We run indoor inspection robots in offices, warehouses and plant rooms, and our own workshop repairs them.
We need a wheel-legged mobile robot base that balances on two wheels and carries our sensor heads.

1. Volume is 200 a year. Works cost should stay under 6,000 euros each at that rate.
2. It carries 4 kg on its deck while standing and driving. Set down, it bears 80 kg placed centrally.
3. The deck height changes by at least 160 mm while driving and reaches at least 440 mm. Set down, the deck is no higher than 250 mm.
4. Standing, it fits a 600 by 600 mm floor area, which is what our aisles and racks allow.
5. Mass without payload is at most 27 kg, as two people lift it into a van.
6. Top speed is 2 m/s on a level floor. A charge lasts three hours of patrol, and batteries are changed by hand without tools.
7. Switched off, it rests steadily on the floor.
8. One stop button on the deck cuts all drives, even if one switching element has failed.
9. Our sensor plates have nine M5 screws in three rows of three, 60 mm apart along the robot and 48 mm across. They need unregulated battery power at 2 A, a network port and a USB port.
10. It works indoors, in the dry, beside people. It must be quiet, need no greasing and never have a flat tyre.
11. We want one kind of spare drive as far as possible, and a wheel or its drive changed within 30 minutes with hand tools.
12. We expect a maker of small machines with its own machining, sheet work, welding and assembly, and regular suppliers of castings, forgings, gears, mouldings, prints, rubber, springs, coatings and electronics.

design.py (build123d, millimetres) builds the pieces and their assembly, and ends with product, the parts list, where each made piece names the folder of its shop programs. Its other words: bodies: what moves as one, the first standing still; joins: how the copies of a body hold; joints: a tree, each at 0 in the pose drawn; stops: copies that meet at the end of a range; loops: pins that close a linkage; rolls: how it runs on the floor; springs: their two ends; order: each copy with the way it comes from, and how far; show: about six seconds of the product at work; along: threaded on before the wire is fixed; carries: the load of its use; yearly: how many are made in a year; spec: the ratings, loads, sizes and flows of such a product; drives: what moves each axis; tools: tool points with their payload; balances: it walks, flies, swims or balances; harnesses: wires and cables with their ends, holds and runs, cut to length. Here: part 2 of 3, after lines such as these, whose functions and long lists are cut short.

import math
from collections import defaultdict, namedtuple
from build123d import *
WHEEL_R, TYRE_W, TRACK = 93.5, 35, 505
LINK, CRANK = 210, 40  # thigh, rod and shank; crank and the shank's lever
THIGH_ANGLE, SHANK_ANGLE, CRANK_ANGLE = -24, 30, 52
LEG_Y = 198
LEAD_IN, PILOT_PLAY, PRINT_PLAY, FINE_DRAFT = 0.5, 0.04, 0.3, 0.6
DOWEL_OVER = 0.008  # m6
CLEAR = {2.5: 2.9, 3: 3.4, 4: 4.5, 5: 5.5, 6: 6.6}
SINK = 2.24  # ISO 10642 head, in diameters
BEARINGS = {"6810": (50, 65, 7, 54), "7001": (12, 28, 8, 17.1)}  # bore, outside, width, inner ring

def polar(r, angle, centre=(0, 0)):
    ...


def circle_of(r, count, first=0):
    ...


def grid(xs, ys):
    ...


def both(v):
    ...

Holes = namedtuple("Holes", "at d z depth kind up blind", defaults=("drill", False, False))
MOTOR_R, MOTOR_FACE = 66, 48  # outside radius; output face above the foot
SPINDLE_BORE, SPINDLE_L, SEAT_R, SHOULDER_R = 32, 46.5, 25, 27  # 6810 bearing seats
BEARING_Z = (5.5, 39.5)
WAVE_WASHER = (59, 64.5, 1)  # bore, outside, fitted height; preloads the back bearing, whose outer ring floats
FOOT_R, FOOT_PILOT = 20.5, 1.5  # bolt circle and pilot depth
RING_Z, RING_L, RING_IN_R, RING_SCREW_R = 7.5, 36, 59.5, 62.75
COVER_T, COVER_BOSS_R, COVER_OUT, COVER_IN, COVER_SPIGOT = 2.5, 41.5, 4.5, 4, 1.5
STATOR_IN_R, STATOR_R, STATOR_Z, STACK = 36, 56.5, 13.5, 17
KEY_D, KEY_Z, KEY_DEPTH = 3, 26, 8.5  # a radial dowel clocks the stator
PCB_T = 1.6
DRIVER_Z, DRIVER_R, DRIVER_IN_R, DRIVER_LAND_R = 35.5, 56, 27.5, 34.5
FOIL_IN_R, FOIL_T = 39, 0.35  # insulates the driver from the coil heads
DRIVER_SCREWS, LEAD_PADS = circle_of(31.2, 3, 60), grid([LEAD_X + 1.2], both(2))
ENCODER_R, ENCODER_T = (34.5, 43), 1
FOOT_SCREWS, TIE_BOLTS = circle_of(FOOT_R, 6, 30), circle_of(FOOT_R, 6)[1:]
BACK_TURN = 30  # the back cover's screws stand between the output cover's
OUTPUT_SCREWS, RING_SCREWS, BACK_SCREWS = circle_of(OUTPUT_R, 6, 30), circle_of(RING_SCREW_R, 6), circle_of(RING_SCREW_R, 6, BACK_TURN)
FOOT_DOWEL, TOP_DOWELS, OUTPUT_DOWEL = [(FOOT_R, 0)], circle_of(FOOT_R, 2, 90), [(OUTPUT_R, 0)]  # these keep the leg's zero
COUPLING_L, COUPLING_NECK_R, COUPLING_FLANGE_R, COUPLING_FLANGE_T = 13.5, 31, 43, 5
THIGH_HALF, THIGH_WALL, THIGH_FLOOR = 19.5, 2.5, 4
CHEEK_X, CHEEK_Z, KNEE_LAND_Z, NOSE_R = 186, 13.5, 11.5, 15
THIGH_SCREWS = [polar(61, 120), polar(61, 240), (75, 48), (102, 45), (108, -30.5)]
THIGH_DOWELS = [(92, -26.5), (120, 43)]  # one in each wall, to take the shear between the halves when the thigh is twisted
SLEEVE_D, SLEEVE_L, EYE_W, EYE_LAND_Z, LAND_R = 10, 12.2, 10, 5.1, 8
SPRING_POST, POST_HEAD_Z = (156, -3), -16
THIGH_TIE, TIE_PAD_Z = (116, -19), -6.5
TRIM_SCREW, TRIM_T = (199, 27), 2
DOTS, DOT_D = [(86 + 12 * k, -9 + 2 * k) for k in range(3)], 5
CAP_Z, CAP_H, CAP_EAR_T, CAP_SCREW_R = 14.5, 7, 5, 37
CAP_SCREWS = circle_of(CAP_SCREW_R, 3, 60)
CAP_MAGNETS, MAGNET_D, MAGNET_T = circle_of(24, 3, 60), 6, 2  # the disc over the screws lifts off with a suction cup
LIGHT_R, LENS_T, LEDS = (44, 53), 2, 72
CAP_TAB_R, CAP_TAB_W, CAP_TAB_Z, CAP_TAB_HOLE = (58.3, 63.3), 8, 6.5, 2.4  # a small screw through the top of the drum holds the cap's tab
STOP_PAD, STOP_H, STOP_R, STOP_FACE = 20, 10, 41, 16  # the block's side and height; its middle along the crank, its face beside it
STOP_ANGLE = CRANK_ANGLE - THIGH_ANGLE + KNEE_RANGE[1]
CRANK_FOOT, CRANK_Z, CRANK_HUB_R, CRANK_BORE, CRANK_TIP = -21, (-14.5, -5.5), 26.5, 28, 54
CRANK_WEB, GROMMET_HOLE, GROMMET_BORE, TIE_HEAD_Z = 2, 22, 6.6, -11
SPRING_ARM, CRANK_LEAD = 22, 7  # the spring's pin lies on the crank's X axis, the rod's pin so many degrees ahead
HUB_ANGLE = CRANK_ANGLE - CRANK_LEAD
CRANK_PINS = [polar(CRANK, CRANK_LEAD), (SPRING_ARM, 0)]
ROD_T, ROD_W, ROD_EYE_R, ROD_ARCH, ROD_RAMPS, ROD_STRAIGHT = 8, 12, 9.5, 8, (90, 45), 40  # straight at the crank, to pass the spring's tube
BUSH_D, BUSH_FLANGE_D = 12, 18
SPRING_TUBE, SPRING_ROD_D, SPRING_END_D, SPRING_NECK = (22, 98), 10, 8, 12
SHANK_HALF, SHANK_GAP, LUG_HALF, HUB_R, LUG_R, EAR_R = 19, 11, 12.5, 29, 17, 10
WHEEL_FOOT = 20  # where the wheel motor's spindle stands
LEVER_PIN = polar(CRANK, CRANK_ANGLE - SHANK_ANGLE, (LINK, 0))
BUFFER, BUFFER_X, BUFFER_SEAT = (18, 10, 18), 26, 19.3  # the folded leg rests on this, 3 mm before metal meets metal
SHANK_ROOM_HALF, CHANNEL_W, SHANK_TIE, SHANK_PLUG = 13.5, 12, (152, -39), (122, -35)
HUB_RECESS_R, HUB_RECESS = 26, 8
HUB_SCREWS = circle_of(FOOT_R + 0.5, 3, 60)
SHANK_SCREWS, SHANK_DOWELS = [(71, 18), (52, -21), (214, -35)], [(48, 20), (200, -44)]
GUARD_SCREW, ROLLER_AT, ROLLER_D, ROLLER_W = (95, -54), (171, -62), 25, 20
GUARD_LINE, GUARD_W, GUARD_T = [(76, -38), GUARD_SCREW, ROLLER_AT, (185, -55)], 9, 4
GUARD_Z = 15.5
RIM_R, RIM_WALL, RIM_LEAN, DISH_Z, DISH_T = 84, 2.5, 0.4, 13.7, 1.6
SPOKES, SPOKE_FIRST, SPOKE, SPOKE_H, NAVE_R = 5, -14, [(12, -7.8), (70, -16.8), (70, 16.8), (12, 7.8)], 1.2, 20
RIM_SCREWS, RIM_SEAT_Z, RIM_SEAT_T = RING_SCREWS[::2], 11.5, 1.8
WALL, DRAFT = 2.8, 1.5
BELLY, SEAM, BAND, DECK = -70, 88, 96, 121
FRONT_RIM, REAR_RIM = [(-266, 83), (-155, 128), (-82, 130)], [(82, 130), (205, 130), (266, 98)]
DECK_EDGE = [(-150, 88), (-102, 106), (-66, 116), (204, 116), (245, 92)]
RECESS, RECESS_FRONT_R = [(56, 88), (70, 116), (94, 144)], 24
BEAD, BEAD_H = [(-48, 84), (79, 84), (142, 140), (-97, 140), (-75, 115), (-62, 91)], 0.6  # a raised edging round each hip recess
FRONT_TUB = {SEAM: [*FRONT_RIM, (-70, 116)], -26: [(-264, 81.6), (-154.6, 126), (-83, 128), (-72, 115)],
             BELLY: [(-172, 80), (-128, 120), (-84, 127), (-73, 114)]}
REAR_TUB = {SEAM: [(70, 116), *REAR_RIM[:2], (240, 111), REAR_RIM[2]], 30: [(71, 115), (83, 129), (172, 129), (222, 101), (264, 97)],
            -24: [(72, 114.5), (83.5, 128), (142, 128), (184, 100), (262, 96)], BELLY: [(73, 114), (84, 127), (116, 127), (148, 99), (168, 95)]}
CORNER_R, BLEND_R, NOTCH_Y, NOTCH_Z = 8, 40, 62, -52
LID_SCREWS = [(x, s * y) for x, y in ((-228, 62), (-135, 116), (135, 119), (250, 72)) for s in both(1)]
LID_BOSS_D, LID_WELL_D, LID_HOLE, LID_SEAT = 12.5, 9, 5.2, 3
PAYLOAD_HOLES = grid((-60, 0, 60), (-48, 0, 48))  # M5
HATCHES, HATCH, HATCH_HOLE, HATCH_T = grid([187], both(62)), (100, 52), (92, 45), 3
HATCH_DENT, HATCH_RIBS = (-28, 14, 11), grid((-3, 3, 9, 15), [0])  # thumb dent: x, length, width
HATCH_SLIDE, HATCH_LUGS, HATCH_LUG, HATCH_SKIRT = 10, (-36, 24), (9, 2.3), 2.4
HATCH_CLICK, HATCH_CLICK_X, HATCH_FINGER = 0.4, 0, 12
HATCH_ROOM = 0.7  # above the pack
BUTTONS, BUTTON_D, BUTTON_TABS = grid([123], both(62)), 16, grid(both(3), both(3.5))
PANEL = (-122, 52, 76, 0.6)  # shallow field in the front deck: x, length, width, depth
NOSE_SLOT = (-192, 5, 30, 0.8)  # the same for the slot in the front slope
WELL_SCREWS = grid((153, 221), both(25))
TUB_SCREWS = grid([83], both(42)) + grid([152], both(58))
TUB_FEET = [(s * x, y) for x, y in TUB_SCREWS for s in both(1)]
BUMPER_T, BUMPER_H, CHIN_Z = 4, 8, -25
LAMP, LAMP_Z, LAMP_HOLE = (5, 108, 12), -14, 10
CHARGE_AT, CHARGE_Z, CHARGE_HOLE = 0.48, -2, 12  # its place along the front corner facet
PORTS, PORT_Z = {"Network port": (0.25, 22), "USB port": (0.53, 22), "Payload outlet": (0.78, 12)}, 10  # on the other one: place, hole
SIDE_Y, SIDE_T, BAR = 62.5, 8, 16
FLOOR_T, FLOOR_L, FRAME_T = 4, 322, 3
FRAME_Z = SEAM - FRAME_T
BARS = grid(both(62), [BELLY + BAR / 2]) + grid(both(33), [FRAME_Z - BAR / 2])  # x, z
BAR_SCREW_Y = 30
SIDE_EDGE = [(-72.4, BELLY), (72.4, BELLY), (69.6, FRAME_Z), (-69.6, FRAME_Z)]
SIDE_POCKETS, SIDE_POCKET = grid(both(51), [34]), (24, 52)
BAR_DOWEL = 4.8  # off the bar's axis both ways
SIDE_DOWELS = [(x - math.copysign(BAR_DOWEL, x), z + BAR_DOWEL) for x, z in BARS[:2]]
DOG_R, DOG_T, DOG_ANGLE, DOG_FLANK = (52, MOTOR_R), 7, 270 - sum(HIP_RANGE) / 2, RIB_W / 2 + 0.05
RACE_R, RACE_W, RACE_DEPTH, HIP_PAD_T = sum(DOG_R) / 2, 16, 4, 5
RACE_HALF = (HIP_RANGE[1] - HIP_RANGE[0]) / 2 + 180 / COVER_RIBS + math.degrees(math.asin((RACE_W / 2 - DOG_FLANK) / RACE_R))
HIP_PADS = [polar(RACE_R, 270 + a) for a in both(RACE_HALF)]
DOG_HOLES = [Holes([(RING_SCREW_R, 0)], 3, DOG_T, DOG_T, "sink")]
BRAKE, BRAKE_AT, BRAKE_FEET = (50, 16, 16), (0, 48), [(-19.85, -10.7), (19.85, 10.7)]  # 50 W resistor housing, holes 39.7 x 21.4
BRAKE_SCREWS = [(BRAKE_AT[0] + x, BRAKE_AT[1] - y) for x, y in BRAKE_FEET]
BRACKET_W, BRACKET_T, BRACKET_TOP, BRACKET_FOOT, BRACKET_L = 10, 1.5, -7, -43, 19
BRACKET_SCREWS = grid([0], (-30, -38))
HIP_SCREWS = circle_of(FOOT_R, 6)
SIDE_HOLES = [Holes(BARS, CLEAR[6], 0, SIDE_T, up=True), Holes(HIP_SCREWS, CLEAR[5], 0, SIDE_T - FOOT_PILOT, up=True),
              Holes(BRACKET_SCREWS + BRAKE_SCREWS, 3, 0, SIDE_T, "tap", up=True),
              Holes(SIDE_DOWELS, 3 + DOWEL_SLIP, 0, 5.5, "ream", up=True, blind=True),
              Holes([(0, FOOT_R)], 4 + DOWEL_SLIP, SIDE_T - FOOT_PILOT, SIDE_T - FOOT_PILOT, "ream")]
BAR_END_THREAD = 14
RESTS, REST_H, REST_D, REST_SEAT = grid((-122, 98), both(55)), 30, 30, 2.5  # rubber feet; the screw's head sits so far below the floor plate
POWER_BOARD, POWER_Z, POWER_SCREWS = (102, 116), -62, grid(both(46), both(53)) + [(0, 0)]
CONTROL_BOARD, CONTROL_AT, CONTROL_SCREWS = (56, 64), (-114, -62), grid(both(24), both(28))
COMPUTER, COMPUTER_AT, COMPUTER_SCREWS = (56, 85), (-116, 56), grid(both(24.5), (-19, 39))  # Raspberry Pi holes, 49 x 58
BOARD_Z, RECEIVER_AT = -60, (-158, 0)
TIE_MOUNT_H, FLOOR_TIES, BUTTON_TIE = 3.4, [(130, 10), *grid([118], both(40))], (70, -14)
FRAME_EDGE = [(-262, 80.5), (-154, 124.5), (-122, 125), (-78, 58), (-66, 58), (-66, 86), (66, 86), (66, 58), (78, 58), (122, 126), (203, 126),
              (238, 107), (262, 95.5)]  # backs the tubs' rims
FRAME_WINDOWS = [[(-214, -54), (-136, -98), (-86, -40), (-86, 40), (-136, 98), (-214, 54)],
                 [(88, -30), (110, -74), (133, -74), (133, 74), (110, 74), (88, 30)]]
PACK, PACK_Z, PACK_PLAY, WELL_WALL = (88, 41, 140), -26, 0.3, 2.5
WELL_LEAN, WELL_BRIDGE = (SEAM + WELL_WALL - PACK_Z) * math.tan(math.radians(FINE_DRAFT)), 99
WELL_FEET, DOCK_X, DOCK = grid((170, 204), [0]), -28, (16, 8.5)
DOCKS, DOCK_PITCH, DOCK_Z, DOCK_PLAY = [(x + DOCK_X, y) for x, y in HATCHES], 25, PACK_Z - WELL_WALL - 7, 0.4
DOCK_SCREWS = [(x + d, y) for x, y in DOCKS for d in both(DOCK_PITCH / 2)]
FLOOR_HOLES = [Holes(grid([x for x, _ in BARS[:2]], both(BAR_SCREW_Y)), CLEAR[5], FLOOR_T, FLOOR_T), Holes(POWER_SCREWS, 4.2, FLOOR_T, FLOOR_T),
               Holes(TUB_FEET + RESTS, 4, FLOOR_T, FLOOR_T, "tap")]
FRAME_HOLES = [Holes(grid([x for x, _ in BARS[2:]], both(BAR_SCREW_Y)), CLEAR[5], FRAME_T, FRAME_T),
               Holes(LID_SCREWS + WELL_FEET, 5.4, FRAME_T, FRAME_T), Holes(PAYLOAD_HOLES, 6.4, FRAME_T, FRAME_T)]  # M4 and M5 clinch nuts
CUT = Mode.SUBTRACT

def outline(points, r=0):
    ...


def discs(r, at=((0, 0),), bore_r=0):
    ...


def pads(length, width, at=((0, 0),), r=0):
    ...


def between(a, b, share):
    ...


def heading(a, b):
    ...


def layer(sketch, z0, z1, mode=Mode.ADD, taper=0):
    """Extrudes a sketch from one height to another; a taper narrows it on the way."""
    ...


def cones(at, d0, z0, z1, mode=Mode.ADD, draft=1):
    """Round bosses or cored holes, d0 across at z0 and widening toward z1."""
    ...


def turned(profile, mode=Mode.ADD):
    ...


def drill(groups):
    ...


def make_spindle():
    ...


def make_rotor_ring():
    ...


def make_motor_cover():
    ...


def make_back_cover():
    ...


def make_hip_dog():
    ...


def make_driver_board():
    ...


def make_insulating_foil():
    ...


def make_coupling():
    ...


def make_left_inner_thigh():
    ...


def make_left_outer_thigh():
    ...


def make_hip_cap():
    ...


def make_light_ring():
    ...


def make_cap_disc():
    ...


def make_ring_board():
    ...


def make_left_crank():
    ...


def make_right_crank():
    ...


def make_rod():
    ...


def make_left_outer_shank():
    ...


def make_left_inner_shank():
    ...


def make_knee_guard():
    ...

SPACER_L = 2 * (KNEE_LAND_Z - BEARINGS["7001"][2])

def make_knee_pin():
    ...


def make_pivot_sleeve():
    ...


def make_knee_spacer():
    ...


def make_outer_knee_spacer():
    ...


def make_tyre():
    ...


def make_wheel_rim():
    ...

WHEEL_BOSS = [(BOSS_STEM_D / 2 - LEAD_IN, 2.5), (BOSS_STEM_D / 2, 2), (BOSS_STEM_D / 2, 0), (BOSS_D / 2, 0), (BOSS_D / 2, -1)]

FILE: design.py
def make_wheel_boss():
    with BuildPart() as p:
        turned([(0, WHEEL_BOSS[0][1]), *WHEEL_BOSS, (0, WHEEL_BOSS[-1][1])])
    return p.part


# ================================================================ body shells
def whole(half):
    """A half outline, given from front to rear, and its mirror image."""
    return [(x, -y) for x, y in half] + half[::-1]


def inset(points, by):
    """An anticlockwise outline with every side moved inward."""
    moved = []
    for a, b, c in zip([points[-1], *points], points, [*points[1:], points[0]]):
        m, n = polar(1, heading(a, b) + 90), polar(1, heading(b, c) + 90)
        k = by / (1 + m[0] * n[0] + m[1] * n[1])
        moved.append((b[0] + k * (m[0] + n[0]), b[1] + k * (m[1] + n[1])))
    return moved


def rounded(points, radii):
    """An outline with the numbered corners rounded, each by its own radius."""
    face = outline(points).face()
    for k, r in radii.items():
        face = face.fillet_2d(r, [face.vertices().sort_by_distance((*points[k], 0))[0]])
    return face


def faceted(rows, radii, mode=Mode.ADD):
    """A body through rows of (height, half outline, inset), with the numbered corners of the half outline rounded."""
    return loft([Pos(0, 0, z) * rounded(inset(whole(half), by), {i: r - by for k, r in radii.items() for i in (k, -1 - k)})
                 for z, half, by in rows], ruled=True, mode=mode)


def lean(height):
    return height * math.tan(math.radians(DRAFT))


def hip_recesses(more=0):
    notch = whole([(y, x) for x, y in RECESS])
    for turn, front in ((-90, 0), (90, len(notch) - 1)):
        radii = {k: more + (RECESS_FRONT_R if k == front else CORNER_R) for k in range(len(notch))}
        loft([Pos(0, 0, z) * Rot(0, 0, turn) * rounded(inset(notch, -more - lean(z - SEAM)), radii) for z in (SEAM - 2, DECK + 2)], ruled=True, mode=CUT)


LID_RIM, LID_CORNERS = FRONT_RIM + REAR_RIM[1:], {0: CORNER_R, 1: BLEND_R, 3: BLEND_R, 4: CORNER_R}


def lid_skin():
    """The lid as one solid, with all that is sunk into it from outside."""
    with BuildPart() as p:
        body = faceted([(SEAM, LID_RIM, 0), (BAND, LID_RIM, lean(BAND - SEAM)), (DECK, DECK_EDGE, 0)], LID_CORNERS)
        for s in both(1):
            edging = extrude(Pos(0, 0, BAND + 2) * outline([(x, s * y) for x, y in BEAD], 3), DECK - BAND, mode=Mode.PRIVATE)
            add(edging & Pos(0, 0, BEAD_H) * body & Box(400, 2 * DECK_EDGE[2][1], 400, mode=Mode.PRIVATE))
        hip_recesses()
        layer(pads(*PANEL[1:3], [(PANEL[0], 0)], 3), DECK, DECK - PANEL[3], CUT)
        slot = extrude(Pos(0, 0, BAND) * pads(*NOSE_SLOT[1:3], [(NOSE_SLOT[0], 0)], 2), DECK - BAND, mode=Mode.PRIVATE)
        add(slot - Pos(0, 0, -NOSE_SLOT[3]) * body, mode=CUT)
        cones(LID_SCREWS, LID_WELL_D, SEAM + LID_SEAT, DECK + BEAD_H, CUT)
    return p.part


def hatch_opening():
    """The hole for a pack, with the notches that pass the hatch's lugs and take its fingers."""
    width = HATCH_HOLE[1]
    notches = pads(HATCH_LUG[0] + 1, width + 2 * (HATCH_LUG[1] + PRINT_PLAY), [(x + HATCH_SLIDE, 0) for x in HATCH_LUGS], 0.5)
    return pads(*HATCH_HOLE, r=3) + notches + pads(2.4, width + 2, [(HATCH_CLICK_X, 0)])


def lid_room():
    """The hollow under the lid, with its openings, less its bosses."""
    with BuildPart() as p:
        ceiling = DECK - WALL
        faceted([(SEAM, LID_RIM, WALL), (BAND - 2, LID_RIM, WALL + lean(BAND - SEAM)), (ceiling, DECK_EDGE, 1.4)], LID_CORNERS)
        hip_recesses(WALL)
        cones(LID_SCREWS, LID_BOSS_D, SEAM, DECK, CUT)
        cones(PAYLOAD_HOLES, 10, SEAM, DECK, CUT, 0.6)  # these pass the deck's load to the frame
        cones(PAYLOAD_HOLES, CLEAR[5], DECK, SEAM, draft=0.6)
        layer(discs(LID_HOLE / 2, LID_SCREWS), SEAM, SEAM + LID_SEAT)
        layer(discs(BUTTON_D / 2 + 0.1, BUTTONS) + discs(CLEAR[3] / 2, WELL_SCREWS) + [Pos(*at) * hatch_opening() for at in HATCHES], ceiling, DECK)
    return p.part


def make_lid():
    with BuildPart() as p:
        add(lid_skin())
        add(lid_room(), mode=CUT)
    return p.part


FRONT_BOSSES = [(at[0] + x, at[1] + y) for at, screws in ((CONTROL_AT, CONTROL_SCREWS), (COMPUTER_AT, COMPUTER_SCREWS)) for x, y in screws]
TUBS = {-1: (FRONT_TUB, {0: CORNER_R, 1: BLEND_R}), 1: (REAR_TUB, {2: BLEND_R, 4: CORNER_R})}  # outlines and rounded corners of the front and the rear tub


def tub_skin(end):
    rows, corners = TUBS[end]
    with BuildPart() as p:
        faceted([(z, half, 0) for z, half in rows.items()], corners)
    return p.part


def tub_room(end):
    rows, corners = TUBS[end]
    chine = sorted(rows)[1]
    with BuildPart() as p:
        faceted([(z + {BELLY: WALL, chine: 1.7}.get(z, 0), half, WALL) for z, half in rows.items()], corners)
        notch = outline([(-NOTCH_Y, SEAM), (8 - NOTCH_Y, NOTCH_Z), (NOTCH_Y - 8, NOTCH_Z), (NOTCH_Y, SEAM)])  # opens toward the frame
        add(extrude(Plane.YZ * notch, 80, dir=(end, 0, 0), mode=Mode.PRIVATE) & tub_skin(end))
        layer(discs(CLEAR[4] / 2, [(end * x, y) for x, y in TUB_SCREWS]), BELLY, BELLY + WALL)
        if end < 0:
            cones(FRONT_BOSSES, 5.5, BOARD_Z, BELLY + WALL, CUT)
            layer(discs(0.85, FRONT_BOSSES), BOARD_Z, BOARD_Z - 6)
    return p.part


def facet_place(rows, side, share, z):
    """The point and the outward normal on a tub's upright facet, which begins at that corner of its outline."""
    low, high = max(k for k in rows if k < z), min(k for k in rows if k > z)
    (a, b), (c, d) = (whole(rows[k])[side:side + 2] for k in (low, high))
    foot, head = Vector(*between(a, b, share), low), Vector(*between(c, d, share), high)
    along = Vector(*b) - Vector(*a)
    return Plane(foot + (head - foot) * ((z - low) / (high - low)), along, along.cross(head - foot))


LAMP_PLANE = facet_place(REAR_TUB, 4, 0.5, LAMP_Z)
FRONT_HOLES = {"Charge socket": (facet_place(FRONT_TUB, 0, CHARGE_AT, CHARGE_Z), CHARGE_HOLE),
               **{name: (facet_place(FRONT_TUB, 6, share, PORT_Z), d) for name, (share, d) in PORTS.items()}}


def make_tub(end, *holes):
    with BuildPart() as p:
        add(tub_skin(end))
        add(tub_room(end), mode=CUT)
        for plane, d in holes:
            extrude(plane * discs(d / 2), 2 * WALL, both=True, mode=CUT)
    return p.part


def make_front_tub():
    return make_tub(-1, *FRONT_HOLES.values())


def make_rear_tub():
    return make_tub(1, (LAMP_PLANE, LAMP_HOLE))


def make_bumper(corner, toward, share):
    """A strip across one end, round both corners and a share of the way along the facets beside them."""
    tip, end = between(corner, toward, share), math.copysign(1, corner[0])
    points = whole(sorted([corner, between(corner, toward, share + 0.3)]))
    with BuildPart() as p:
        rows = ((0, BUMPER_T - 1.5), (1.5, BUMPER_T), (BUMPER_H - 1.5, BUMPER_T), (BUMPER_H, BUMPER_T - 1.5))
        loft([Pos(0, 0, z) * outline(inset(points, -t), CORNER_R + t) for z, t in rows], ruled=True)
        layer(outline(points, CORNER_R) + pads(200, 400, [(tip[0] - end * 100, 0)]), 0, BUMPER_H, CUT)
    return p.part


def make_rear_bumper():
    return make_bumper(REAR_RIM[2], REAR_RIM[1], 0.75)


def make_front_bumper():
    return make_bumper(FRONT_RIM[0], FRONT_RIM[1], 0.95)


def make_chin_bumper():
    low = sorted(FRONT_TUB)[1]
    corner, toward = (between(FRONT_TUB[low][k], FRONT_RIM[k], (CHIN_Z + BUMPER_H - low) / (SEAM - low)) for k in (0, 1))
    return make_bumper(corner, toward, 0.6)


def make_hatch():
    with BuildPart() as p:
        layer(pads(*HATCH, r=4), 0, HATCH_T)
        chamfer(p.edges().group_by(Axis.Z)[-1], 0.8)
        layer(pads(*HATCH_DENT[1:], [(HATCH_DENT[0], 0)], 2), HATCH_T / 2, HATCH_T, CUT)
        layer(pads(2, 6, HATCH_RIBS, 0.9), HATCH_T, HATCH_T + 0.8)
        length, width = HATCH_HOLE[0] - HATCH_SLIDE - 2 * PRINT_PLAY, HATCH_HOLE[1] - 2 * PRINT_PLAY
        middle, foot = [(-HATCH_SLIDE / 2, 0)], PACK_Z + PACK[2] + HATCH_ROOM - DECK
        layer(pads(length, width, middle, 3) - pads(length - 2 * HATCH_SKIRT, width - 2 * HATCH_SKIRT, middle, 1), 0, foot)
        layer(pads(HATCH_LUG[0], width, grid(HATCH_LUGS, [0])), 0, foot)  # two beams hold the pack down, and end in the lugs
        layer(pads(HATCH_LUG[0], HATCH_HOLE[1] + 2 * HATCH_LUG[1], grid(HATCH_LUGS, [0]), 1), -WALL - 0.2, foot)
        layer(pads(HATCH_FINGER + 3, width + 1, [(HATCH_CLICK_X - (HATCH_FINGER - 3) / 2, 0)]), 0, -0.8, CUT)  # slits free the fingers
        layer(pads(1, width + 1, [(HATCH_CLICK_X + 2.5, 0)]), 0, foot, CUT)
        layer(discs(1.2, grid([HATCH_CLICK_X], both(HATCH_HOLE[1] / 2 + HATCH_CLICK - 1.2))), -0.8, -WALL)
        with Locations(*[(HATCH_CLICK_X, y, -WALL) for y in both(HATCH_HOLE[1] / 2 + HATCH_CLICK - 1.2)]):
            Cone(0.3, 1.2, 2.5, align=(Align.CENTER, Align.CENTER, Align.MAX))  # lead-in
    return p.part


# ================================================================ frame
def make_side_plate():
    with BuildPart() as p:
        layer(outline(SIDE_EDGE, 2), 0, SIDE_T)
        layer(pads(*SIDE_POCKET, SIDE_POCKETS, 7), 0, SIDE_T - 3, CUT)
        with BuildSketch(Plane.XY.offset(SIDE_T)):
            with BuildLine(mode=Mode.PRIVATE):
                race = CenterArc((0, 0), RACE_R, 270 - RACE_HALF, 2 * RACE_HALF)
            SlotArc(race, RACE_W)
        extrude(amount=-RACE_DEPTH, mode=CUT)
        layer(discs(SEAT_R + PILOT_PLAY / 2), SIDE_T - FOOT_PILOT, SIDE_T, CUT)
        layer(discs(SPINDLE_BORE / 2), 0, SIDE_T, CUT)
        drill(SIDE_HOLES)
    return p.part


BAR_HOLES = [Holes([at], d, s * SIDE_Y, depth, kind, up=s < 0, blind=kind == "tap")
             for s in both(1) for at, d, depth, kind in (((0, 0), 6, BAR_END_THREAD, "tap"), ((BAR_DOWEL, BAR_DOWEL), 3, 5.5, "ream"))]


def make_cross_bar():
    with BuildPart() as p:
        Box(BAR, BAR, 2 * SIDE_Y)
        drill(BAR_HOLES)
        extrude(Plane.XZ * discs(2.5, grid([0], both(BAR_SCREW_Y))), BAR, both=True, mode=CUT)
    return p.part


def make_floor_plate():
    with BuildPart() as p:
        layer(pads(FLOOR_L, 2 * (SIDE_Y + SIDE_T), r=10) - pads(66, 40, grid(both(114), [0]), 8), 0, FLOOR_T)
        drill(FLOOR_HOLES)
    return p.part


def well_outline(more):
    return pads(PACK[0] + 2 * more, PACK[1] + 2 * more, HATCHES, 3 + more)


def make_top_frame():
    with BuildPart() as p:
        layer(outline(whole(FRAME_EDGE), 4) - [outline(w, 6) for w in FRAME_WINDOWS] - well_outline(PACK_PLAY + WELL_LEAN + WELL_WALL + 0.5), 0, FRAME_T)
        drill(FRAME_HOLES)
    return p.part


def make_cable_bracket():
    with BuildPart() as p:
        with BuildSketch(Plane.YZ) as s:
            t = BRACKET_T
            add(outline([(BRACKET_FOOT, 0), (BRACKET_TOP, 0), (BRACKET_TOP, BRACKET_L), (BRACKET_TOP - t, BRACKET_L), (BRACKET_TOP - t, t), (BRACKET_FOOT, t)]))
            fillet(s.vertices().sort_by_distance((BRACKET_TOP, 0))[0], 2 * t)
            fillet(s.vertices().sort_by_distance((BRACKET_TOP - t, t))[0], t)
        extrude(amount=BRACKET_W / 2, both=True)
        drill([Holes(BRACKET_SCREWS, CLEAR[3], t, t)])
    return p.part


def make_battery_well():
    """Two pockets that hang through the top frame from a bridge between them."""
    with BuildPart() as p:
        top, rim, more = DECK - WALL, SEAM + WELL_WALL, PACK_PLAY + WELL_LEAN
        layer(well_outline(more + WELL_WALL), rim, PACK_Z - WELL_WALL, taper=FINE_DRAFT)
        layer(pads(WELL_BRIDGE, 2 * HATCHES[1][1], [(HATCHES[0][0], 0)]), SEAM, rim)
        layer(well_outline(more), rim, PACK_Z, CUT, FINE_DRAFT)
        cones(WELL_SCREWS, 6.5, top, rim)
        cones(WELL_SCREWS, 3, top - 9.5, SEAM, CUT)
        layer(pads(DOCK[0] + 0.4, DOCK[1] + 0.4, DOCKS), PACK_Z - WELL_WALL, PACK_Z, CUT)
        cones(DOCK_SCREWS, 6.5, DOCK_Z, PACK_Z - WELL_WALL)
        drill([Holes(WELL_FEET, CLEAR[4], rim, WELL_WALL), Holes(WELL_SCREWS, 2.3, top, 8), Holes(DOCK_SCREWS, 2.3, DOCK_Z, 8.2, up=True)])
    return p.part


def make_board(size, screws, d):
    with BuildPart() as p:
        layer(pads(*size, r=3), 0, PCB_T)
        drill([Holes(screws, d, PCB_T, PCB_T)])
    return p.part


def make_power_board():
    return make_board(POWER_BOARD, POWER_SCREWS, 3.2)


def make_control_board():
    return make_board(CONTROL_BOARD, CONTROL_SCREWS, 2.7)


# ================================================================ bought parts
CAP_HEAD = {3: 5.5, 4: 7, 5: 8.5, 6: 10}
BUTTON_HEAD = {2.2: (4, 1.6), 2.5: (4.7, 1.4), 2.9: (5.5, 2.4), 3: (5.7, 1.65), 4: (7.6, 2.2), 5: (9.5, 2.75), 6: (10.5, 3.3)}


def make_screw(standard, d, length):
    with BuildPart() as p:
        r, tip = d / 2, 0.12 * d
        if standard == "ISO4762":
            head_r = CAP_HEAD[d] / 2
            head = [(r, 0), (head_r, 0), (head_r, 0.9 * d), (head_r - 0.08 * d, d), (0, d)]
        elif standard == "ISO10642":
            head = [(r, r - SINK * r), (SINK * r, 0), (0, 0)]
        else:
            head_r, h = BUTTON_HEAD[d][0] / 2, BUTTON_HEAD[d][1]
            head = [(r, 0), (head_r, 0), (head_r, (0.5 if standard == "TAPPING" else 0.2) * h), (0.8 * head_r, 0.7 * h), (0.45 * head_r, h), (0, h)]
        point = [(0.1 * d, -length), (r, 0.8 * d - length)] if standard == "TAPPING" else [(r - tip, -length), (r, tip - length)]
        turned([(0, -length), *point, *head])
        layer(outline(circle_of(0.36 * d, 6)), head[-1][1], head[-1][1] - 0.35 * d, CUT)
    return p.part


def make_dowel(d, length):
    with BuildPart() as p:
        layer(discs((d + DOWEL_OVER) / 2), 0, length)
        chamfer(p.edges().filter_by(GeomType.CIRCLE), 0.1 * d)
    return p.part


def make_clinch_nut(d, shank, body):
    with BuildPart() as p:
        turned([(d / 2, -0.9), (shank / 2, -0.9), (shank / 2, 0), (body / 2, 0), (body / 2, 2), (d / 2, 2)])
    return p.part


def ball_row(name, more=0, mode=Mode.ADD):
    """The balls and their cage as one ring"""
    _, _, width, ring = BEARINGS[name]
    layer(discs(ring / 2 + 3 + 2 * more), width / 4 - more, 3 * width / 4 + more, mode)


def make_inner_ring(name):
    bore, _, width, ring = BEARINGS[name]
    with BuildPart() as p:
        layer(discs(ring / 2), 0, width)
        ball_row(name)
        layer(discs(bore / 2), 0, width, CUT)
    return p.part


def make_outer_ring(name):
    _, outside, width, ring = BEARINGS[name]
    with BuildPart() as p:
        layer(discs(outside / 2, bore_r=ring / 2 + 0.1), 0, width)
        chamfer(p.edges().filter_by(GeomType.CIRCLE).group_by(SortBy.RADIUS)[-1], 0.3)
        ball_row(name, 0.05, CUT)
    return p.part


def make_knee_spring():
    """A gas spring with a bushed eye at each end, its tube at the post."""
    with BuildPart() as p:
        layer(discs(SPRING_TUBE[0] / 2), SPRING_NECK, SPRING_NECK + SPRING_TUBE[1])
        fillet(p.edges().filter_by(GeomType.CIRCLE), 2)
        layer(discs(SPRING_ROD_D / 2), 2 * SPRING_NECK, SPRING_L - SPRING_NECK)
        layer(discs(SPRING_END_D / 2), LAND_R - 2, SPRING_L - LAND_R + 2)  # threaded ends in the eyes
        extrude(Plane.XZ * discs(LAND_R, [(0, 0), (0, SPRING_L)], SLEEVE_D / 2 + 0.02), EYE_W / 2, both=True)
    return p.part


def make_rod_bush():
    with BuildPart() as p:
        bore_r, inner = SLEEVE_D / 2 + 0.02, 0.1
        turned([(bore_r, inner), (BUSH_D / 2, inner), (BUSH_D / 2, ROD_T / 2), (BUSH_FLANGE_D / 2, ROD_T / 2), (BUSH_FLANGE_D / 2, EYE_W / 2), (bore_r, EYE_W / 2)])
    return p.part


def make_fold_buffer():
    with BuildPart() as p:
        Box(*BUFFER, align=(Align.CENTER, Align.MIN, Align.CENTER))
    return p.part


def make_brake_resistor():
    with BuildPart() as p:
        length, width, height = BRAKE
        layer(pads(length, width), 0, height)
        layer(pads(length, 1.5, grid([0], (-4, 0, 4))), height - 1.5, height, CUT)
        layer(pads(10, 8, BRAKE_FEET), 0, 2)
        extrude(Plane.YZ * discs(1.2, [(0, height / 2)]), length / 2 + 9, both=True)
        drill([Holes(BRAKE_FEET, 3.2, 2, 2), Holes(BRAKE_FEET, 6.4, height, height - 2)])
    return p.part


def make_roller_tread():
    with BuildPart() as p:
        layer(discs(ROLLER_D / 2, bore_r=4.05), -ROLLER_W / 2, ROLLER_W / 2)
        fillet(p.edges().filter_by(GeomType.CIRCLE).group_by(SortBy.RADIUS)[-1], 3)
    return p.part


def make_roller_axle():
    with BuildPart() as p:
        half = [(2, SHANK_GAP), (5.5, SHANK_GAP), (5.5, ROLLER_W / 2 + 0.1), (4, ROLLER_W / 2 + 0.1)]
        turned(whole(half))
    return p.part


def make_rubber_foot():
    """Its screw sits on a steel washer moulded into the bore."""
    with BuildPart() as p:
        layer(discs(REST_D / 2), 0, REST_H)
        layer(discs(4.5), REST_SEAT, REST_H, CUT)
        drill([Holes([(0, 0)], CLEAR[4], REST_SEAT, REST_SEAT)])
    return p.part


def make_tie_mount():
    with BuildPart() as p:
        layer(pads(12.5, 12.5, r=1), 0, 1)
        layer(pads(5, 7), 1, TIE_MOUNT_H)
        layer(pads(3, 7), 1, TIE_MOUNT_H - 1, CUT)
    return p.part


def make_stop_pad():
    with BuildPart() as p:
        layer(pads(STOP_PAD, STOP_PAD), 0, STOP_H)
    return p.part


def make_grommet():
    with BuildPart() as p:
        r, web = GROMMET_HOLE / 2, CRANK_WEB / 2
        turned(whole([(GROMMET_BORE / 2, web + 2), (r - 0.5, web + 2), (r + 1.2, web + 0.6), (r + 1.2, web), (r, web)]))
    return p.part


def make_reflector():
    with BuildPart() as p:
        stem_r = DOT_D / 2 - 0.05
        turned([(0, -THIGH_WALL), (stem_r, -THIGH_WALL), (stem_r, 0), (3.5, 0), (3.2, 0.6), (1.5, 1), (0, 1)])
    return p.part


def make_battery_pack():
    with BuildPart() as p:
        layer(pads(*PACK[:2], r=3), 0, PACK[2], taper=-FINE_DRAFT)
        layer(pads(DOCK[0] + 2 * DOCK_PLAY, DOCK[1] + 2 * DOCK_PLAY, [(DOCK_X, 0)]), 0, 8, CUT)  # floating XT60 socket
        layer(pads(60, 26, r=5), PACK[2] - 9, PACK[2], CUT)  # room for a finger under the strap
        arch = pads(34, 12, [(0, PACK[2])], 4) - pads(31, 9, [(0, PACK[2])], 2.5) - pads(40, 20, [(0, PACK[2] - 10)])
        extrude(Plane.YZ * arch, 5, both=True)
    return p.part


def make_battery_dock():
    with BuildPart() as p:
        layer(pads(*DOCK), 0, PACK_Z - DOCK_Z + 8)
        layer(pads(DOCK_PITCH + 7, 12, r=3) - discs(1.6, grid(both(DOCK_PITCH / 2), [0])), -2, 0)
        layer(discs(2, grid(both(3.6), [0])), -5, -2)
    return p.part


def make_deck_button():
    with BuildPart() as p:
        r = BUTTON_D / 2
        turned([(0, -20), (r - 1, -20), (r - 1, -12), (r, -12), (r, 0), (r + 1, 0), (r + 1, 0.6), (r - 0.5, 1.6), (r - 2, 1.6), (r - 2, 2.2), (0, 2.2)])
        layer(pads(0.6, 2.8, BUTTON_TABS), -24, -20)
    return p.part


def make_panel_nut(d, across):
    with BuildPart() as p:
        layer(outline(circle_of(across / math.sqrt(3), 6, 30)) - discs(d / 2), 0, 2.5)
    return p.part


def make_charge_socket():
    with BuildPart() as p:
        layer(pads(28, 18, r=2), 0, 1.5)
        layer(discs(CHARGE_HOLE / 2), -14, 0)
        layer(pads(0.6, 2.8, grid(both(3), [0])), -18, -14)
    return p.part


def make_port(name, mouth, length):
    """A round panel socket with a mouth of that size."""
    with BuildPart() as p:
        r = PORTS[name][1] / 2
        turned([(0, -length), (r - 1, -length), (r - 1, -10), (r, -10), (r, 0), (r + 2.5, 0), (r + 2.5, 2), (r + 1.5, 3), (0, 3)])
        layer(pads(*mouth, r=0.5), 3, -8, CUT)
    return p.part


def make_tail_lamp():
    with BuildPart() as p:
        layer(pads(*LAMP[1:], r=2.5), 0, LAMP[0] - 0.6, taper=8)
        layer(pads(3.5, 6, [(6 * k, 0) for k in range(-8, 9)]), LAMP[0] - 0.6, LAMP[0])  # a lens over each LED
        layer(discs(LAMP_HOLE / 2 - 0.1), -6, 0)
    return p.part


def make_computer():
    with BuildPart() as p:
        layer(pads(*COMPUTER, r=3), 0, PCB_T)
        layer(pads(14, 19, grid((-18, 0, 18), [-33])), PCB_T, 16)  # USB and network sockets
        layer(pads(22, 22, [(-3, 10)]), PCB_T, 11)  # heat sink
        layer(pads(5, 51, [(24.5, 10)]), PCB_T, 4.1)  # 40-pin header
        drill([Holes(COMPUTER_SCREWS, 2.7, PCB_T, PCB_T)])
    return p.part


def make_receiver():
    with BuildPart() as p:
        layer(pads(18, 32, r=2), 0, 10)
    return p.part


# ================================================================ where every copy stands, and in which order
HIP = (0, WHEEL_R + polar(LINK, SHANK_ANGLE)[1] - polar(LINK, THIGH_ANGLE)[1])  # x, z
KNEE = polar(LINK, THIGH_ANGLE, HIP)
AXLE = polar(-LINK, SHANK_ANGLE, KNEE)
CRANK_PIN, ROD_PIN = polar(CRANK, CRANK_ANGLE, HIP), polar(CRANK, CRANK_ANGLE, KNEE)
BODY = Pos(0, 0, HIP[1])
FLIP = Rot(180, 0, 0)
UP, DOWN = [0, 0, 1], [0, 0, -1]
SIDES = {"left": -1, "right": 1}

SPRING_PIN = polar(SPRING_ARM, HUB_ANGLE - THIGH_ANGLE)
SPRING_L = math.dist(SPRING_POST, SPRING_PIN)

PLACES, BODIES, JOINS, NAMED = defaultdict(list), defaultdict(list, body=[]), [], {}


def put(piece, body, *places):
    """Records copies of a piece on a body, and gives their names."""
    names = [f"{piece}-{len(PLACES[piece]) + k + 1}" for k in range(len(places))]
    PLACES[piece] += places
    BODIES[body] += names
    return names


def put_at(piece, body, frame, points, z, turn=Location()):
    return put(piece, body, *[frame * Pos(x, y, z) * turn for x, y in points])


def join(names, others, how):
    JOINS.extend([name, others[k % len(others)], how] for k, name in enumerate(names))
    return names


def step(names, way=None, travel=0):
    return {"put": names, "from": list(way), "travel": travel} if way else {"put": names}


def spot(frame, *point):
    return [round(v, 2) for v in (frame * Pos(*point)).position]


def aim(frame, *vector):
    return [round(v, 5) for v in (frame * Pos(*vector)).position - frame.position]


def bearing(name, place, shaft_body, housing_body):
    return put(f"Bearing {name} inner ring", shaft_body, place) + put(f"Bearing {name} outer ring", housing_body, place)


def motor(name, at, shell, fixed, turning, outer_screws=RING_SCREWS, back_screws=BACK_SCREWS):
    """One gearless motor as a group, its spindle on the fixed body and its shell on the turning one."""
    out, back = aim(at, 0, 0, 1), aim(at, 0, 0, -1)
    spindle = put("Spindle", fixed, at)
    core, winding = (put(piece, fixed, at * Pos(0, 0, STATOR_Z)) for piece in ("Stator core", "Stator winding"))
    board, foil = put("Driver board", fixed, at * Pos(0, 0, DRIVER_Z)), put("Insulating foil", fixed, at * Pos(0, 0, DRIVER_Z - FOIL_T))
    ring, magnets = put("Rotor ring", turning, shell * Pos(0, 0, RING_Z)), put("Rotor magnets", turning, shell * Pos(0, 0, STATOR_Z))
    back_cover = put("Back cover", turning, shell * Pos(0, 0, RING_Z) * Rot(0, 0, BACK_TURN) * FLIP)
    cover = put("Motor cover", turning, shell * Pos(0, 0, RING_Z + RING_L))
    encoder = put("Encoder ring", turning, shell * Pos(0, 0, BEARING_Z[1] - ENCODER_T))
    bearings = [bearing("6810", at * Pos(0, 0, z), fixed, turning) for z in BEARING_Z]
    key = put("Dowel 3x10", fixed, at * Pos(KEY_DEPTH - STATOR_IN_R, 0, KEY_Z) * Rot(0, -90, 0))
    dowel = put_at("Dowel 4x10", fixed, at, FOOT_DOWEL, -5)
    join(key + dowel, spindle, "press")
    join(core + [b[0] for b in bearings], spindle, "glue")
    join(bearings[1][1:] + encoder, cover, "glue")
    join(magnets + foil, ring + board, "glue")
    join(winding, board, "solder")
    NAMED[name] = {"by": winding + magnets, "board": board[0], "spindle": spindle, "cover": cover}
    return [
        {"group": f"{name} driver", "steps": [step(board), step(foil, back, 10)]},
        {"group": f"{name} rotor", "steps": [step(ring), step(magnets, out, 35)]},
        {"group": f"{name} cover", "steps": [step(cover), step(encoder, back, 10)]},
        {"group": f"{name} motor", "steps": [
            step(spindle), step(key, aim(at, -1, 0, 0), 15), step(dowel, back, 10), step(core + winding, back, 40), step([f"@{name} driver"], out, 20),
            step(put_at("Button screw M2.5x6", fixed, at, DRIVER_SCREWS, DRIVER_Z + PCB_T), out, 20),
            step(bearings[0], back, 15), step(bearings[1], out, 15),
            step(put("Wave washer", turning, shell * Pos(0, 0, BEARING_Z[0] - WAVE_WASHER[2])), back, 15), step(back_cover, back, 20),
            step([f"@{name} rotor"], out, 42), step([f"@{name} cover"], out, 15),
            step(put_at("Button screw M3x8", turning, shell, back_screws, RING_Z - COVER_T, FLIP), back, 15),
            step(put_at("Button screw M3x8", turning, shell, outer_screws, RING_Z + RING_L + COVER_T), out, 15)]}]


def link_frame(s, at, angle):
    """A link's middle plane; Z points outward on the left leg and inward on the right one."""
    return Pos(at[0], s * LEG_Y, at[1]) * Rot(90, 0, 0) * Rot(0, 0, angle)


def outward(s):
    return FLIP if s > 0 else Location()


def side_frame(s):
    return BODY * Rot(0, 0, 90 + s * 90) * Pos(0, -SIDE_Y, 0) * Rot(90, 0, 0)


def hip_steps(side):
    s, frame, crank = SIDES[side], side_frame(SIDES[side]), f"{side} crank"
    out, back = [0, s, 0], [0, -s, 0]
    foot, dog_turn = SIDE_T - FOOT_PILOT, s * (HUB_ANGLE - DOG_ANGLE)
    shell = link_frame(s, HIP, HUB_ANGLE) * outward(s) * Pos(0, 0, SIDE_Y + foot - LEG_Y)
    groups = motor(f"{side} hip", frame * Pos(0, 0, foot) * Rot(0, 0, 90), shell, "body", crank, back_screws=circle_of(RING_SCREW_R, 6, dog_turn)[1:])
    dog = shell * Pos(0, 0, RING_Z - COVER_T) * Rot(0, 0, dog_turn) * FLIP
    plate = put("Side plate", "body", frame)
    named = NAMED[f"{side} side"] = {
        "bracket": put("Cable bracket", "body", frame * Rot(0, 180, 0)), "brake": put_at("Brake resistor", "body", frame, [BRAKE_AT], 0, FLIP),
        "dog": put("Hip dog", crank, dog), "pads": join(put_at("Hip pad", "body", frame, HIP_PADS[::-s], SIDE_T - RACE_DEPTH), plate, "glue")}
    groups[-1]["steps"] += [step(named["dog"], back, 10), step(put_at("Countersunk screw M3x16", crank, dog, DOG_HOLES[0].at, DOG_T), back, 20)]
    return [*groups, {"group": f"{side} side", "steps": [
        step(plate), step(named["pads"], out, 10), step([f"@{side} hip motor"], out, 10),
        step(put_at("Cap screw M5x16", "body", frame, HIP_SCREWS, 0, FLIP), back, 20), step(named["bracket"] + named["brake"], back, 10),
        step(put_at("Button screw M3x8", "body", frame, BRACKET_SCREWS, -BRACKET_T, FLIP) + put_at("Button screw M3x8", "body", frame, BRAKE_SCREWS, -2, FLIP), back, 30)]},
        step(join(put_at("Dowel 3x10", "body", frame, SIDE_DOWELS, -5), NAMED["floor bars"][::-s], "press"), out, 10),
        step([f"@{side} side"], out, 40), step(put_at("Cap screw M6x20", "body", frame, BARS, SIDE_T), out, 60)]

def leg_steps(side):
    s, hand = SIDES[side], side.capitalize()
    out, back, origin, knee = [0, s, 0], [0, -s, 0], [(0, 0)], [(LINK, 0)]
    frames = {"crank": link_frame(s, HIP, HUB_ANGLE), "thigh": link_frame(s, HIP, THIGH_ANGLE),
              "rod": link_frame(s, CRANK_PIN, THIGH_ANGLE), "shank": link_frame(s, AXLE, SHANK_ANGLE), "wheel": link_frame(s, AXLE, SHANK_ANGLE + 180)}
    crank, thigh, rod, shank, wheel = (f"{side} {link}" for link in frames)

    def place(link, point, z, inward=False):
        return frames[link] * Pos(*point, -s * z) * outward(-s if inward else s)

    def on(piece, link, points, z, inward=False):
        return put(piece, f"{side} {link}", *[place(link, point, z, inward) for point in points])

    def halves(link):
        return (put(f"{hand} {half} {link}", f"{side} {link}", frames[link]) for half in ("inner", "outer"))

    knee_foot, wheel_z = -THIGH_HALF - MOTOR_FACE, TRACK / 2 - LEG_Y
    guard_face, trim_face, lens_z = GUARD_Z + GUARD_T, THIGH_HALF + TRIM_T, CAP_Z + CAP_H - LENS_T
    groups = motor(f"{side} knee", place("crank", (0, 0), knee_foot), place("thigh", (0, 0), knee_foot), crank, thigh)
    groups += motor(f"{side} wheel", *[place("wheel", (0, 0), WHEEL_FOOT)] * 2, shank, wheel, RING_SCREWS[1::2])
    (inner_thigh, outer_thigh), (inner_shank, outer_shank) = halves("thigh"), halves("shank")
    bar, rim = put("Rod", rod, frames["rod"]), on("Wheel rim", "wheel", origin, wheel_z)
    spring = put("Knee spring", thigh, frames["thigh"] * Pos(*SPRING_POST) * Rot(0, 0, heading(SPRING_POST, SPRING_PIN)) * Rot(0, 90, 0) * Rot(0, 0, 90))
    bushes = [join(on("Rod bush", "rod", origin + knee, 0, inward), bar, "press") for inward in (False, True)]
    knees = [bearing("7001", place("shank", knee[0], z), thigh, shank) for z in (-KNEE_LAND_Z, SPACER_L / 2)]
    join([b[1] for b in knees], inner_shank + outer_shank, "glue")  # the compound cures with the pair clamped on its pin
    ties = join(on("Tie mount", "thigh", [THIGH_TIE], TIE_PAD_Z) + on("Tie mount", "shank", [SHANK_TIE], -SHANK_GAP), inner_thigh + inner_shank, "glue")
    roller = on("Knee roller axle", "shank", [ROLLER_AT], 0) + put("Knee roller", f"{side} knee roller", place("shank", ROLLER_AT, 0))
    guards = put("Knee guard", shank, *[frames["shank"] * Pos(0, 0, z) for z in (GUARD_Z, -GUARD_Z - GUARD_T)])
    cap, board = on("Hip cap", "thigh", origin, CAP_Z), on("Ring board", "thigh", origin, CAP_Z)
    disc = on("Cap disc", "thigh", origin, lens_z)
    magnets = [join(on("Cap magnet", "thigh", CAP_MAGNETS, lens_z - k * MAGNET_T), holder, "glue") for k, holder in ((1, disc), (2, cap))]
    join(*magnets, "magnet")
    tyre = join(on("Tyre", "wheel", origin, wheel_z), rim, "glue")
    lever = put(f"{hand} crank", crank, frames["crank"])
    grommet = join(on("Grommet", "crank", origin, CRANK_Z[0] - CRANK_WEB / 2), lever, "snap")
    pad_seat = frames["thigh"] * Rot(0, 0, STOP_ANGLE) * Pos(STOP_R, STOP_FACE + STOP_PAD / 2, s * (THIGH_HALF - THIGH_FLOOR))
    pad = join(put("Stop pad", thigh, pad_seat * outward(s)), inner_thigh, "glue")
    buffer = join(put("Fold buffer", shank, frames["shank"] * Pos(BUFFER_X, BUFFER_SEAT)), outer_shank, "glue")
    pin_screws = on("Button screw M5x20", "crank", CRANK_PINS, EYE_LAND_Z + 1.2)
    hip_motor, knee_motor = NAMED[f"{side} hip"], NAMED[f"{side} knee"]
    NAMED[side] = {"frames": frames, "spring": spring[0], "ties": ties, "ring": board[0], "tyre": tyre[0], "grommet": grommet, "open": pin_screws,
                   "inner shank": inner_shank[0], "stops": [buffer + inner_thigh, lever + pad]}
    return [
        *groups,
        {"group": f"{side} rod", "steps": [step(bar), step(bushes[0], out, 10), step(bushes[1], back, 10)]},
        {"group": f"{side} rim", "steps": [
            step(rim), step(tyre, out, 45), step(join(on("Wheel boss", "wheel", origin, wheel_z + DISH_Z + DISH_T + SPOKE_H, True), rim, "glue"), out, 10)]},
        {"group": f"{side} shank half", "steps": [step(inner_shank), step(ties[1:], out, 15)]},
        {"group": f"{side} shank", "steps": [
            step(outer_shank), step(knees[1], back, 15), step(on("Outer knee spacer", "shank", knee, -SPACER_L / 2), back, 15),
            step(on("Knee spacer", "thigh", knee, -SPACER_L / 2), back, 15), step(knees[0], back, 15),
            step(join(on("Dowel 3x10", "shank", SHANK_DOWELS, -5), outer_shank, "press"), back, 10),
            step(on("Pivot sleeve", "shank", [LEVER_PIN], SLEEVE_L / 2, True), back, 15), step([f"@{side} rod"], back, 15),
            step([f"@{side} shank half"], back, 15), step(on("Countersunk screw M4x25", "shank", SHANK_SCREWS, -SHANK_HALF, True), back, 30),
            step(on("Countersunk screw M5x25", "shank", [LEVER_PIN], LUG_HALF), out, 35),
            step(roller, aim(frames["shank"], 0, -1, 0), 30), step(guards[:1], [0, -1, 0], 10), step(guards[1:], [0, 1, 0], 10),
            step(on("Button screw M3x8", "shank", [GUARD_SCREW], guard_face), out, 15),
            step(on("Button screw M3x8", "shank", [GUARD_SCREW], -guard_face, True), back, 15),
            step(on("Button screw M4x16", "shank", [ROLLER_AT], guard_face), out, 20),
            step(on("Button screw M4x16", "shank", [ROLLER_AT], -guard_face, True), back, 20),
            step([f"@{side} wheel motor"], out, 10), step(on("Cap screw M5x40", "shank", FOOT_SCREWS, HUB_RECESS - SHANK_HALF, True), back, 50),
            step(buffer, aim(frames["shank"], 0, 1, 0), 15)]},
        step(join(on("Dowel 4x10", "crank", OUTPUT_DOWEL, knee_foot - COUPLING_L - 6), hip_motor["cover"], "press"), out, 10),
        step(on("Coupling", "crank", origin, knee_foot - COUPLING_L), out, 10),
        step(on("Cap screw M4x12", "crank", OUTPUT_SCREWS, knee_foot - COUPLING_L + COUPLING_FLANGE_T), out, 30),
        step([f"@{side} knee motor"], out, 10),
        step(join(on("Dowel 4x10", "thigh", OUTPUT_DOWEL, -THIGH_HALF - 6), knee_motor["cover"], "press"), out, 10),
        step(join(on("Dowel 4x10", "crank", TOP_DOWELS, CRANK_FOOT - 5), knee_motor["spindle"], "press"), out, 10), step(inner_thigh, out, 10),
        step(on("Countersunk screw M4x12", "thigh", OUTPUT_SCREWS, THIGH_FLOOR - THIGH_HALF), out, 30),
        step(join(on("Dowel 4x10", "thigh", THIGH_DOWELS, -5), inner_thigh, "press"), out, 10), step(ties[:1], out, 15),
        step(pad, out, 30), step(lever, out, 30), step(on("Cap screw M5x70", "crank", TIE_BOLTS, TIE_HEAD_Z), out, 80),
        step([f"@{side} shank"], out, 50), step(on("Knee pin", "thigh", knee, -THIGH_HALF), back, 45),
        step(on("Pivot sleeve", "crank", CRANK_PINS, EYE_LAND_Z - SLEEVE_L) + on("Pivot sleeve", "thigh", [SPRING_POST], -SLEEVE_L / 2), out, 20),
        # The spring goes in and comes out latched, with the leg folded to suit, so it pushes on nothing
        step(spring, out, 25), step(on("Pin washer", "crank", CRANK_PINS, EYE_LAND_Z), out, 15), step(pin_screws, out, 25),
        step(grommet, out, 20), step(outer_thigh, out, 30), step(join(on("Reflector", "thigh", DOTS, THIGH_HALF), outer_thigh, "glue"), out, 10),
        step(on("Button screw M5x30", "thigh", [SPRING_POST], POST_HEAD_Z, True), back, 40),
        step(on("Countersunk screw M3x20", "thigh", THIGH_SCREWS[:2], CAP_Z) + on("Countersunk screw M3x25", "thigh", THIGH_SCREWS[2:], THIGH_HALF), out, 30),
        step(on("Knee washer", "thigh", knee, THIGH_HALF), out, 10), step(on("Button screw M6x10", "thigh", knee, THIGH_HALF + 1.6), out, 15),
        step(board, out, 10), step(cap, out, 10), step(on("Countersunk screw M3x10", "thigh", CAP_SCREWS, lens_z), out, 15),
        step(put("Tapping screw 2.2x6.5", thigh, frames["thigh"] * Pos(0, MOTOR_R, -s * CAP_TAB_Z) * Rot(-90, 0, 0)), aim(frames["thigh"], 0, 1, 0), 15),
        step(join(on("Light ring", "thigh", origin, lens_z), cap, "glue") + magnets[1], out, 10),
        {"group": f"{side} disc", "steps": [step(disc), step(magnets[0], back, 10)]}, step([f"@{side} disc"], out, 10),
        step(put("Thigh trim", thigh, frames["thigh"]), aim(frames["thigh"], *polar(1, 35), 0), 60),
        step(on("Button screw M3x6", "thigh", [TRIM_SCREW], trim_face), out, 10),
        step(on("Button screw M3x6", "thigh", [TRIM_SCREW], -trim_face, True), back, 10),
        step(on("Hub cover", "shank", origin, -SHANK_HALF, True), back, 15),
        step(on("Countersunk screw M3x16", "shank", HUB_SCREWS, -SHANK_HALF - 2.5, True), back, 20),
        step([f"@{side} rim"], out, 45), step(on("Button screw M3x10", "wheel", RIM_SCREWS, wheel_z + RIM_SEAT_Z + RIM_SEAT_T), out, 15)]


def frame_steps():
    floor_z = BELLY - FLOOR_T
    floor = put("Floor plate", "body", BODY * Pos(0, 0, floor_z))
    NAMED["floor bars"] = put("Cross bar", "body", *[BODY * Pos(x, 0, z) * Rot(90, 180 * (x > 0), 0) for x, z in BARS[:2]])
    steps = [step(floor), step(join(put_at("Standoff M3x12", "body", BODY, POWER_SCREWS, floor_z), floor, "press"), DOWN, 15), step(NAMED["floor bars"], UP, 20),
             step(put_at("Button screw M5x16", "body", BODY, FLOOR_HOLES[0].at, floor_z, FLIP), DOWN, 20)]
    steps += [step(put_at("Rubber foot", "body", BODY, RESTS, floor_z, FLIP), DOWN, 10),
              step(put_at("Button screw M4x6", "body", BODY, RESTS, floor_z - REST_SEAT, FLIP), DOWN, 35)]
    return steps + [
        step(put("Power board", "body", BODY * Pos(0, 0, POWER_Z)), UP, 20),
        step(put_at("Button screw M3x8", "body", BODY, POWER_SCREWS, POWER_Z + PCB_T), UP, 20),
        step(put("Cross bar", "body", *[BODY * Pos(x, 0, z) * Rot(90, 0, 0) for x, z in BARS[2:]]), UP, 30)]


def body_steps():
    front, rear, lid = (put(piece, "body", BODY) for piece in ("Front tub", "Rear tub", "Lid"))
    frame, well = put("Top frame", "body", BODY * Pos(0, 0, FRAME_Z)), put("Battery well", "body", BODY)
    lamp, sockets = BODY * LAMP_PLANE.location, []
    for name, (plane, d) in FRONT_HOLES.items():
        at, nut = BODY * plane.location, "Socket nut" if d == CHARGE_HOLE else "Port nut"
        sockets += [step(put(name, "body", at), aim(at, 0, 0, 1), 35), step(put(nut, "body", at * Pos(0, 0, -WALL) * FLIP), aim(at, 0, 0, -1), 35)]
    nuts = put_at("Clinch nut M4", "body", BODY, FRAME_HOLES[1].at, FRAME_Z, FLIP) + put_at("Clinch nut M5", "body", BODY, PAYLOAD_HOLES, FRAME_Z, FLIP)
    docks = put_at("Battery dock", "body", BODY, DOCKS, DOCK_Z)
    walls = [BODY * facet_place(FRONT_TUB, facet, share, -10).location * Pos(0, 0, -WALL) * FLIP for facet, share in ((1, 0.35), (5, 0.65))]
    ties = put("Tie mount", "body", *walls, *[BODY * Pos(*at, BELLY + WALL) for at in FLOOR_TIES], BODY * Pos(*BUTTON_TIE, FRAME_Z) * FLIP)
    NAMED["body ties"] = join(ties, front * len(walls) + rear * len(FLOOR_TIES) + frame, "glue")
    return [
        {"group": "front tub", "steps": [
            step(front), *[step([mount], aim(wall, 0, 0, 1), 10) for mount, wall in zip(ties, walls)], *sockets,
            step(join(put("Chin bumper", "body", BODY * Pos(0, 0, CHIN_Z)), front, "glue"), [-1, 0, 0], 80)]},
        {"group": "rear tub", "steps": [step(rear), step(ties[2:-1], UP, 10), step(join(put("Tail lamp", "body", lamp), rear, "glue"), aim(lamp, 0, 0, 1), 15)]},
        step(["@front tub"], UP, 170), step(["@rear tub"], UP, 170),
        step(put_at("Tub washer", "body", BODY, TUB_FEET, BELLY + WALL), UP, 20), step(put_at("Button screw M4x8", "body", BODY, TUB_FEET, BELLY + WALL + 1), UP, 20),
        step(put_at("Control board", "body", BODY, [CONTROL_AT], BOARD_Z) + put_at("Computer", "body", BODY, [COMPUTER_AT], BOARD_Z), UP, 160),
        step(put_at("Tapping screw 2.2x6.5", "body", BODY, FRONT_BOSSES, BOARD_Z + PCB_T), UP, 30),
        step(join(put_at("Receiver", "body", BODY, [RECEIVER_AT], BELLY + WALL), front, "glue"), UP, 160),
        {"group": "top frame", "steps": [step(frame), step(join(nuts, frame, "press") + ties[-1:], DOWN, 10)]},
        step(["@top frame"], UP, 20), step(put_at("Button screw M5x16", "body", BODY, FRAME_HOLES[0].at, SEAM), UP, 20),
        {"group": "battery well", "steps": [
            step(well), step(docks, DOWN, 20), step(put_at("Tapping screw 2.9x9.5", "body", BODY, DOCK_SCREWS, DOCK_Z - 2, FLIP), DOWN, 15)]},
        step(["@battery well"], UP, 120), step(put_at("Button screw M4x10", "body", BODY, WELL_FEET, SEAM + WELL_WALL), UP, 40),
        {"group": "lid", "steps": [
            step(lid), step(put_at("Deck button", "body", BODY, BUTTONS, DECK), UP, 30),
            step(put_at("Button nut", "body", BODY, BUTTONS, DECK - WALL, FLIP), DOWN, 35),
            step(join(put("Front bumper", "body", BODY * Pos(0, 0, SEAM)), lid, "glue"), [-1, 0, 0], 120),
            step(join(put("Rear bumper", "body", BODY * Pos(0, 0, SEAM)), lid, "glue"), [1, 0, 0], 60)]},
        step(["@lid"], UP, 40),
        step(put_at("Button screw M4x10", "body", BODY, LID_SCREWS, SEAM + LID_SEAT) + put_at("Tapping screw 2.9x9.5", "body", BODY, WELL_SCREWS, DECK), UP, 45),
        step(put_at("Battery pack", "body", BODY, HATCHES, PACK_Z), UP, 140),
        {"put": join(put_at("Hatch", "body", BODY, HATCHES, DECK), lid, "snap"), "path": [[HATCH_SLIDE, 0, 0], [0, 0, 15]]}]


*FLOOR_STEPS, TOP_BARS = frame_steps()
LEFT_SIDE, RIGHT_SIDE = hip_steps("left"), hip_steps("right")
ORDER = [*FLOOR_STEPS, *LEFT_SIDE[:-1], TOP_BARS, LEFT_SIDE[-1], *RIGHT_SIDE, *leg_steps("left"), *leg_steps("right"), *body_steps()]


def copies(piece, shape):
    return [place * shape for place in PLACES[piece]]


if __name__ == "__main__":
    assembly = Compound(children=[
        *copies("Floor plate", make_floor_plate()),  # Floor plate
        *copies("Cross bar", make_cross_bar()),  # Cross bar
        *copies("Power board", make_power_board()),  # Power board
        *copies("Spindle", make_spindle()),  # Spindle
        *copies("Driver board", make_driver_board()),  # Driver board
        *copies("Rotor ring", make_rotor_ring()),  # Rotor ring
        *copies("Motor cover", make_motor_cover()),  # Motor cover
        *copies("Back cover", make_back_cover()),  # Back cover
        *copies("Insulating foil", make_insulating_foil()),  # Insulating foil
        *copies("Hip dog", make_hip_dog()),  # Hip dog
        *copies("Cable bracket", make_cable_bracket()),  # Cable bracket
        *copies("Side plate", make_side_plate()),  # Side plate
        *copies("Left inner thigh", make_left_inner_thigh()),  # Left inner thigh
        *copies("Left outer thigh", make_left_outer_thigh()),  # Left outer thigh
        *copies("Left inner shank", make_left_inner_shank()),  # Left inner shank
        *copies("Left outer shank", make_left_outer_shank()),  # Left outer shank
        *copies("Rod", make_rod()),  # Rod
        *copies("Wheel rim", make_wheel_rim()),  # Wheel rim
        *copies("Pivot sleeve", make_pivot_sleeve()),  # Pivot sleeve
        *copies("Knee pin", make_knee_pin()),  # Knee pin
        *copies("Knee guard", make_knee_guard()),  # Knee guard
        *copies("Hip cap", make_hip_cap()),  # Hip cap
        *copies("Ring board", make_ring_board()),  # Ring board
        *copies("Tyre", make_tyre()),  # Tyre
        *copies("Wheel boss", make_wheel_boss()),  # Wheel boss
        *copies("Knee spacer", make_knee_spacer()),  # Knee spacer
        *copies("Outer knee spacer", make_outer_knee_spacer()),  # Outer knee spacer
        *copies("Coupling", make_coupling()),  # Coupling
        *copies("Left crank", make_left_crank()),  # Left crank
        *copies("Right crank", make_right_crank()),  # Right crank
        *copies("Light ring", make_light_ring()),  # Light ring
        *copies("Cap disc", make_cap_disc()),  # Cap disc
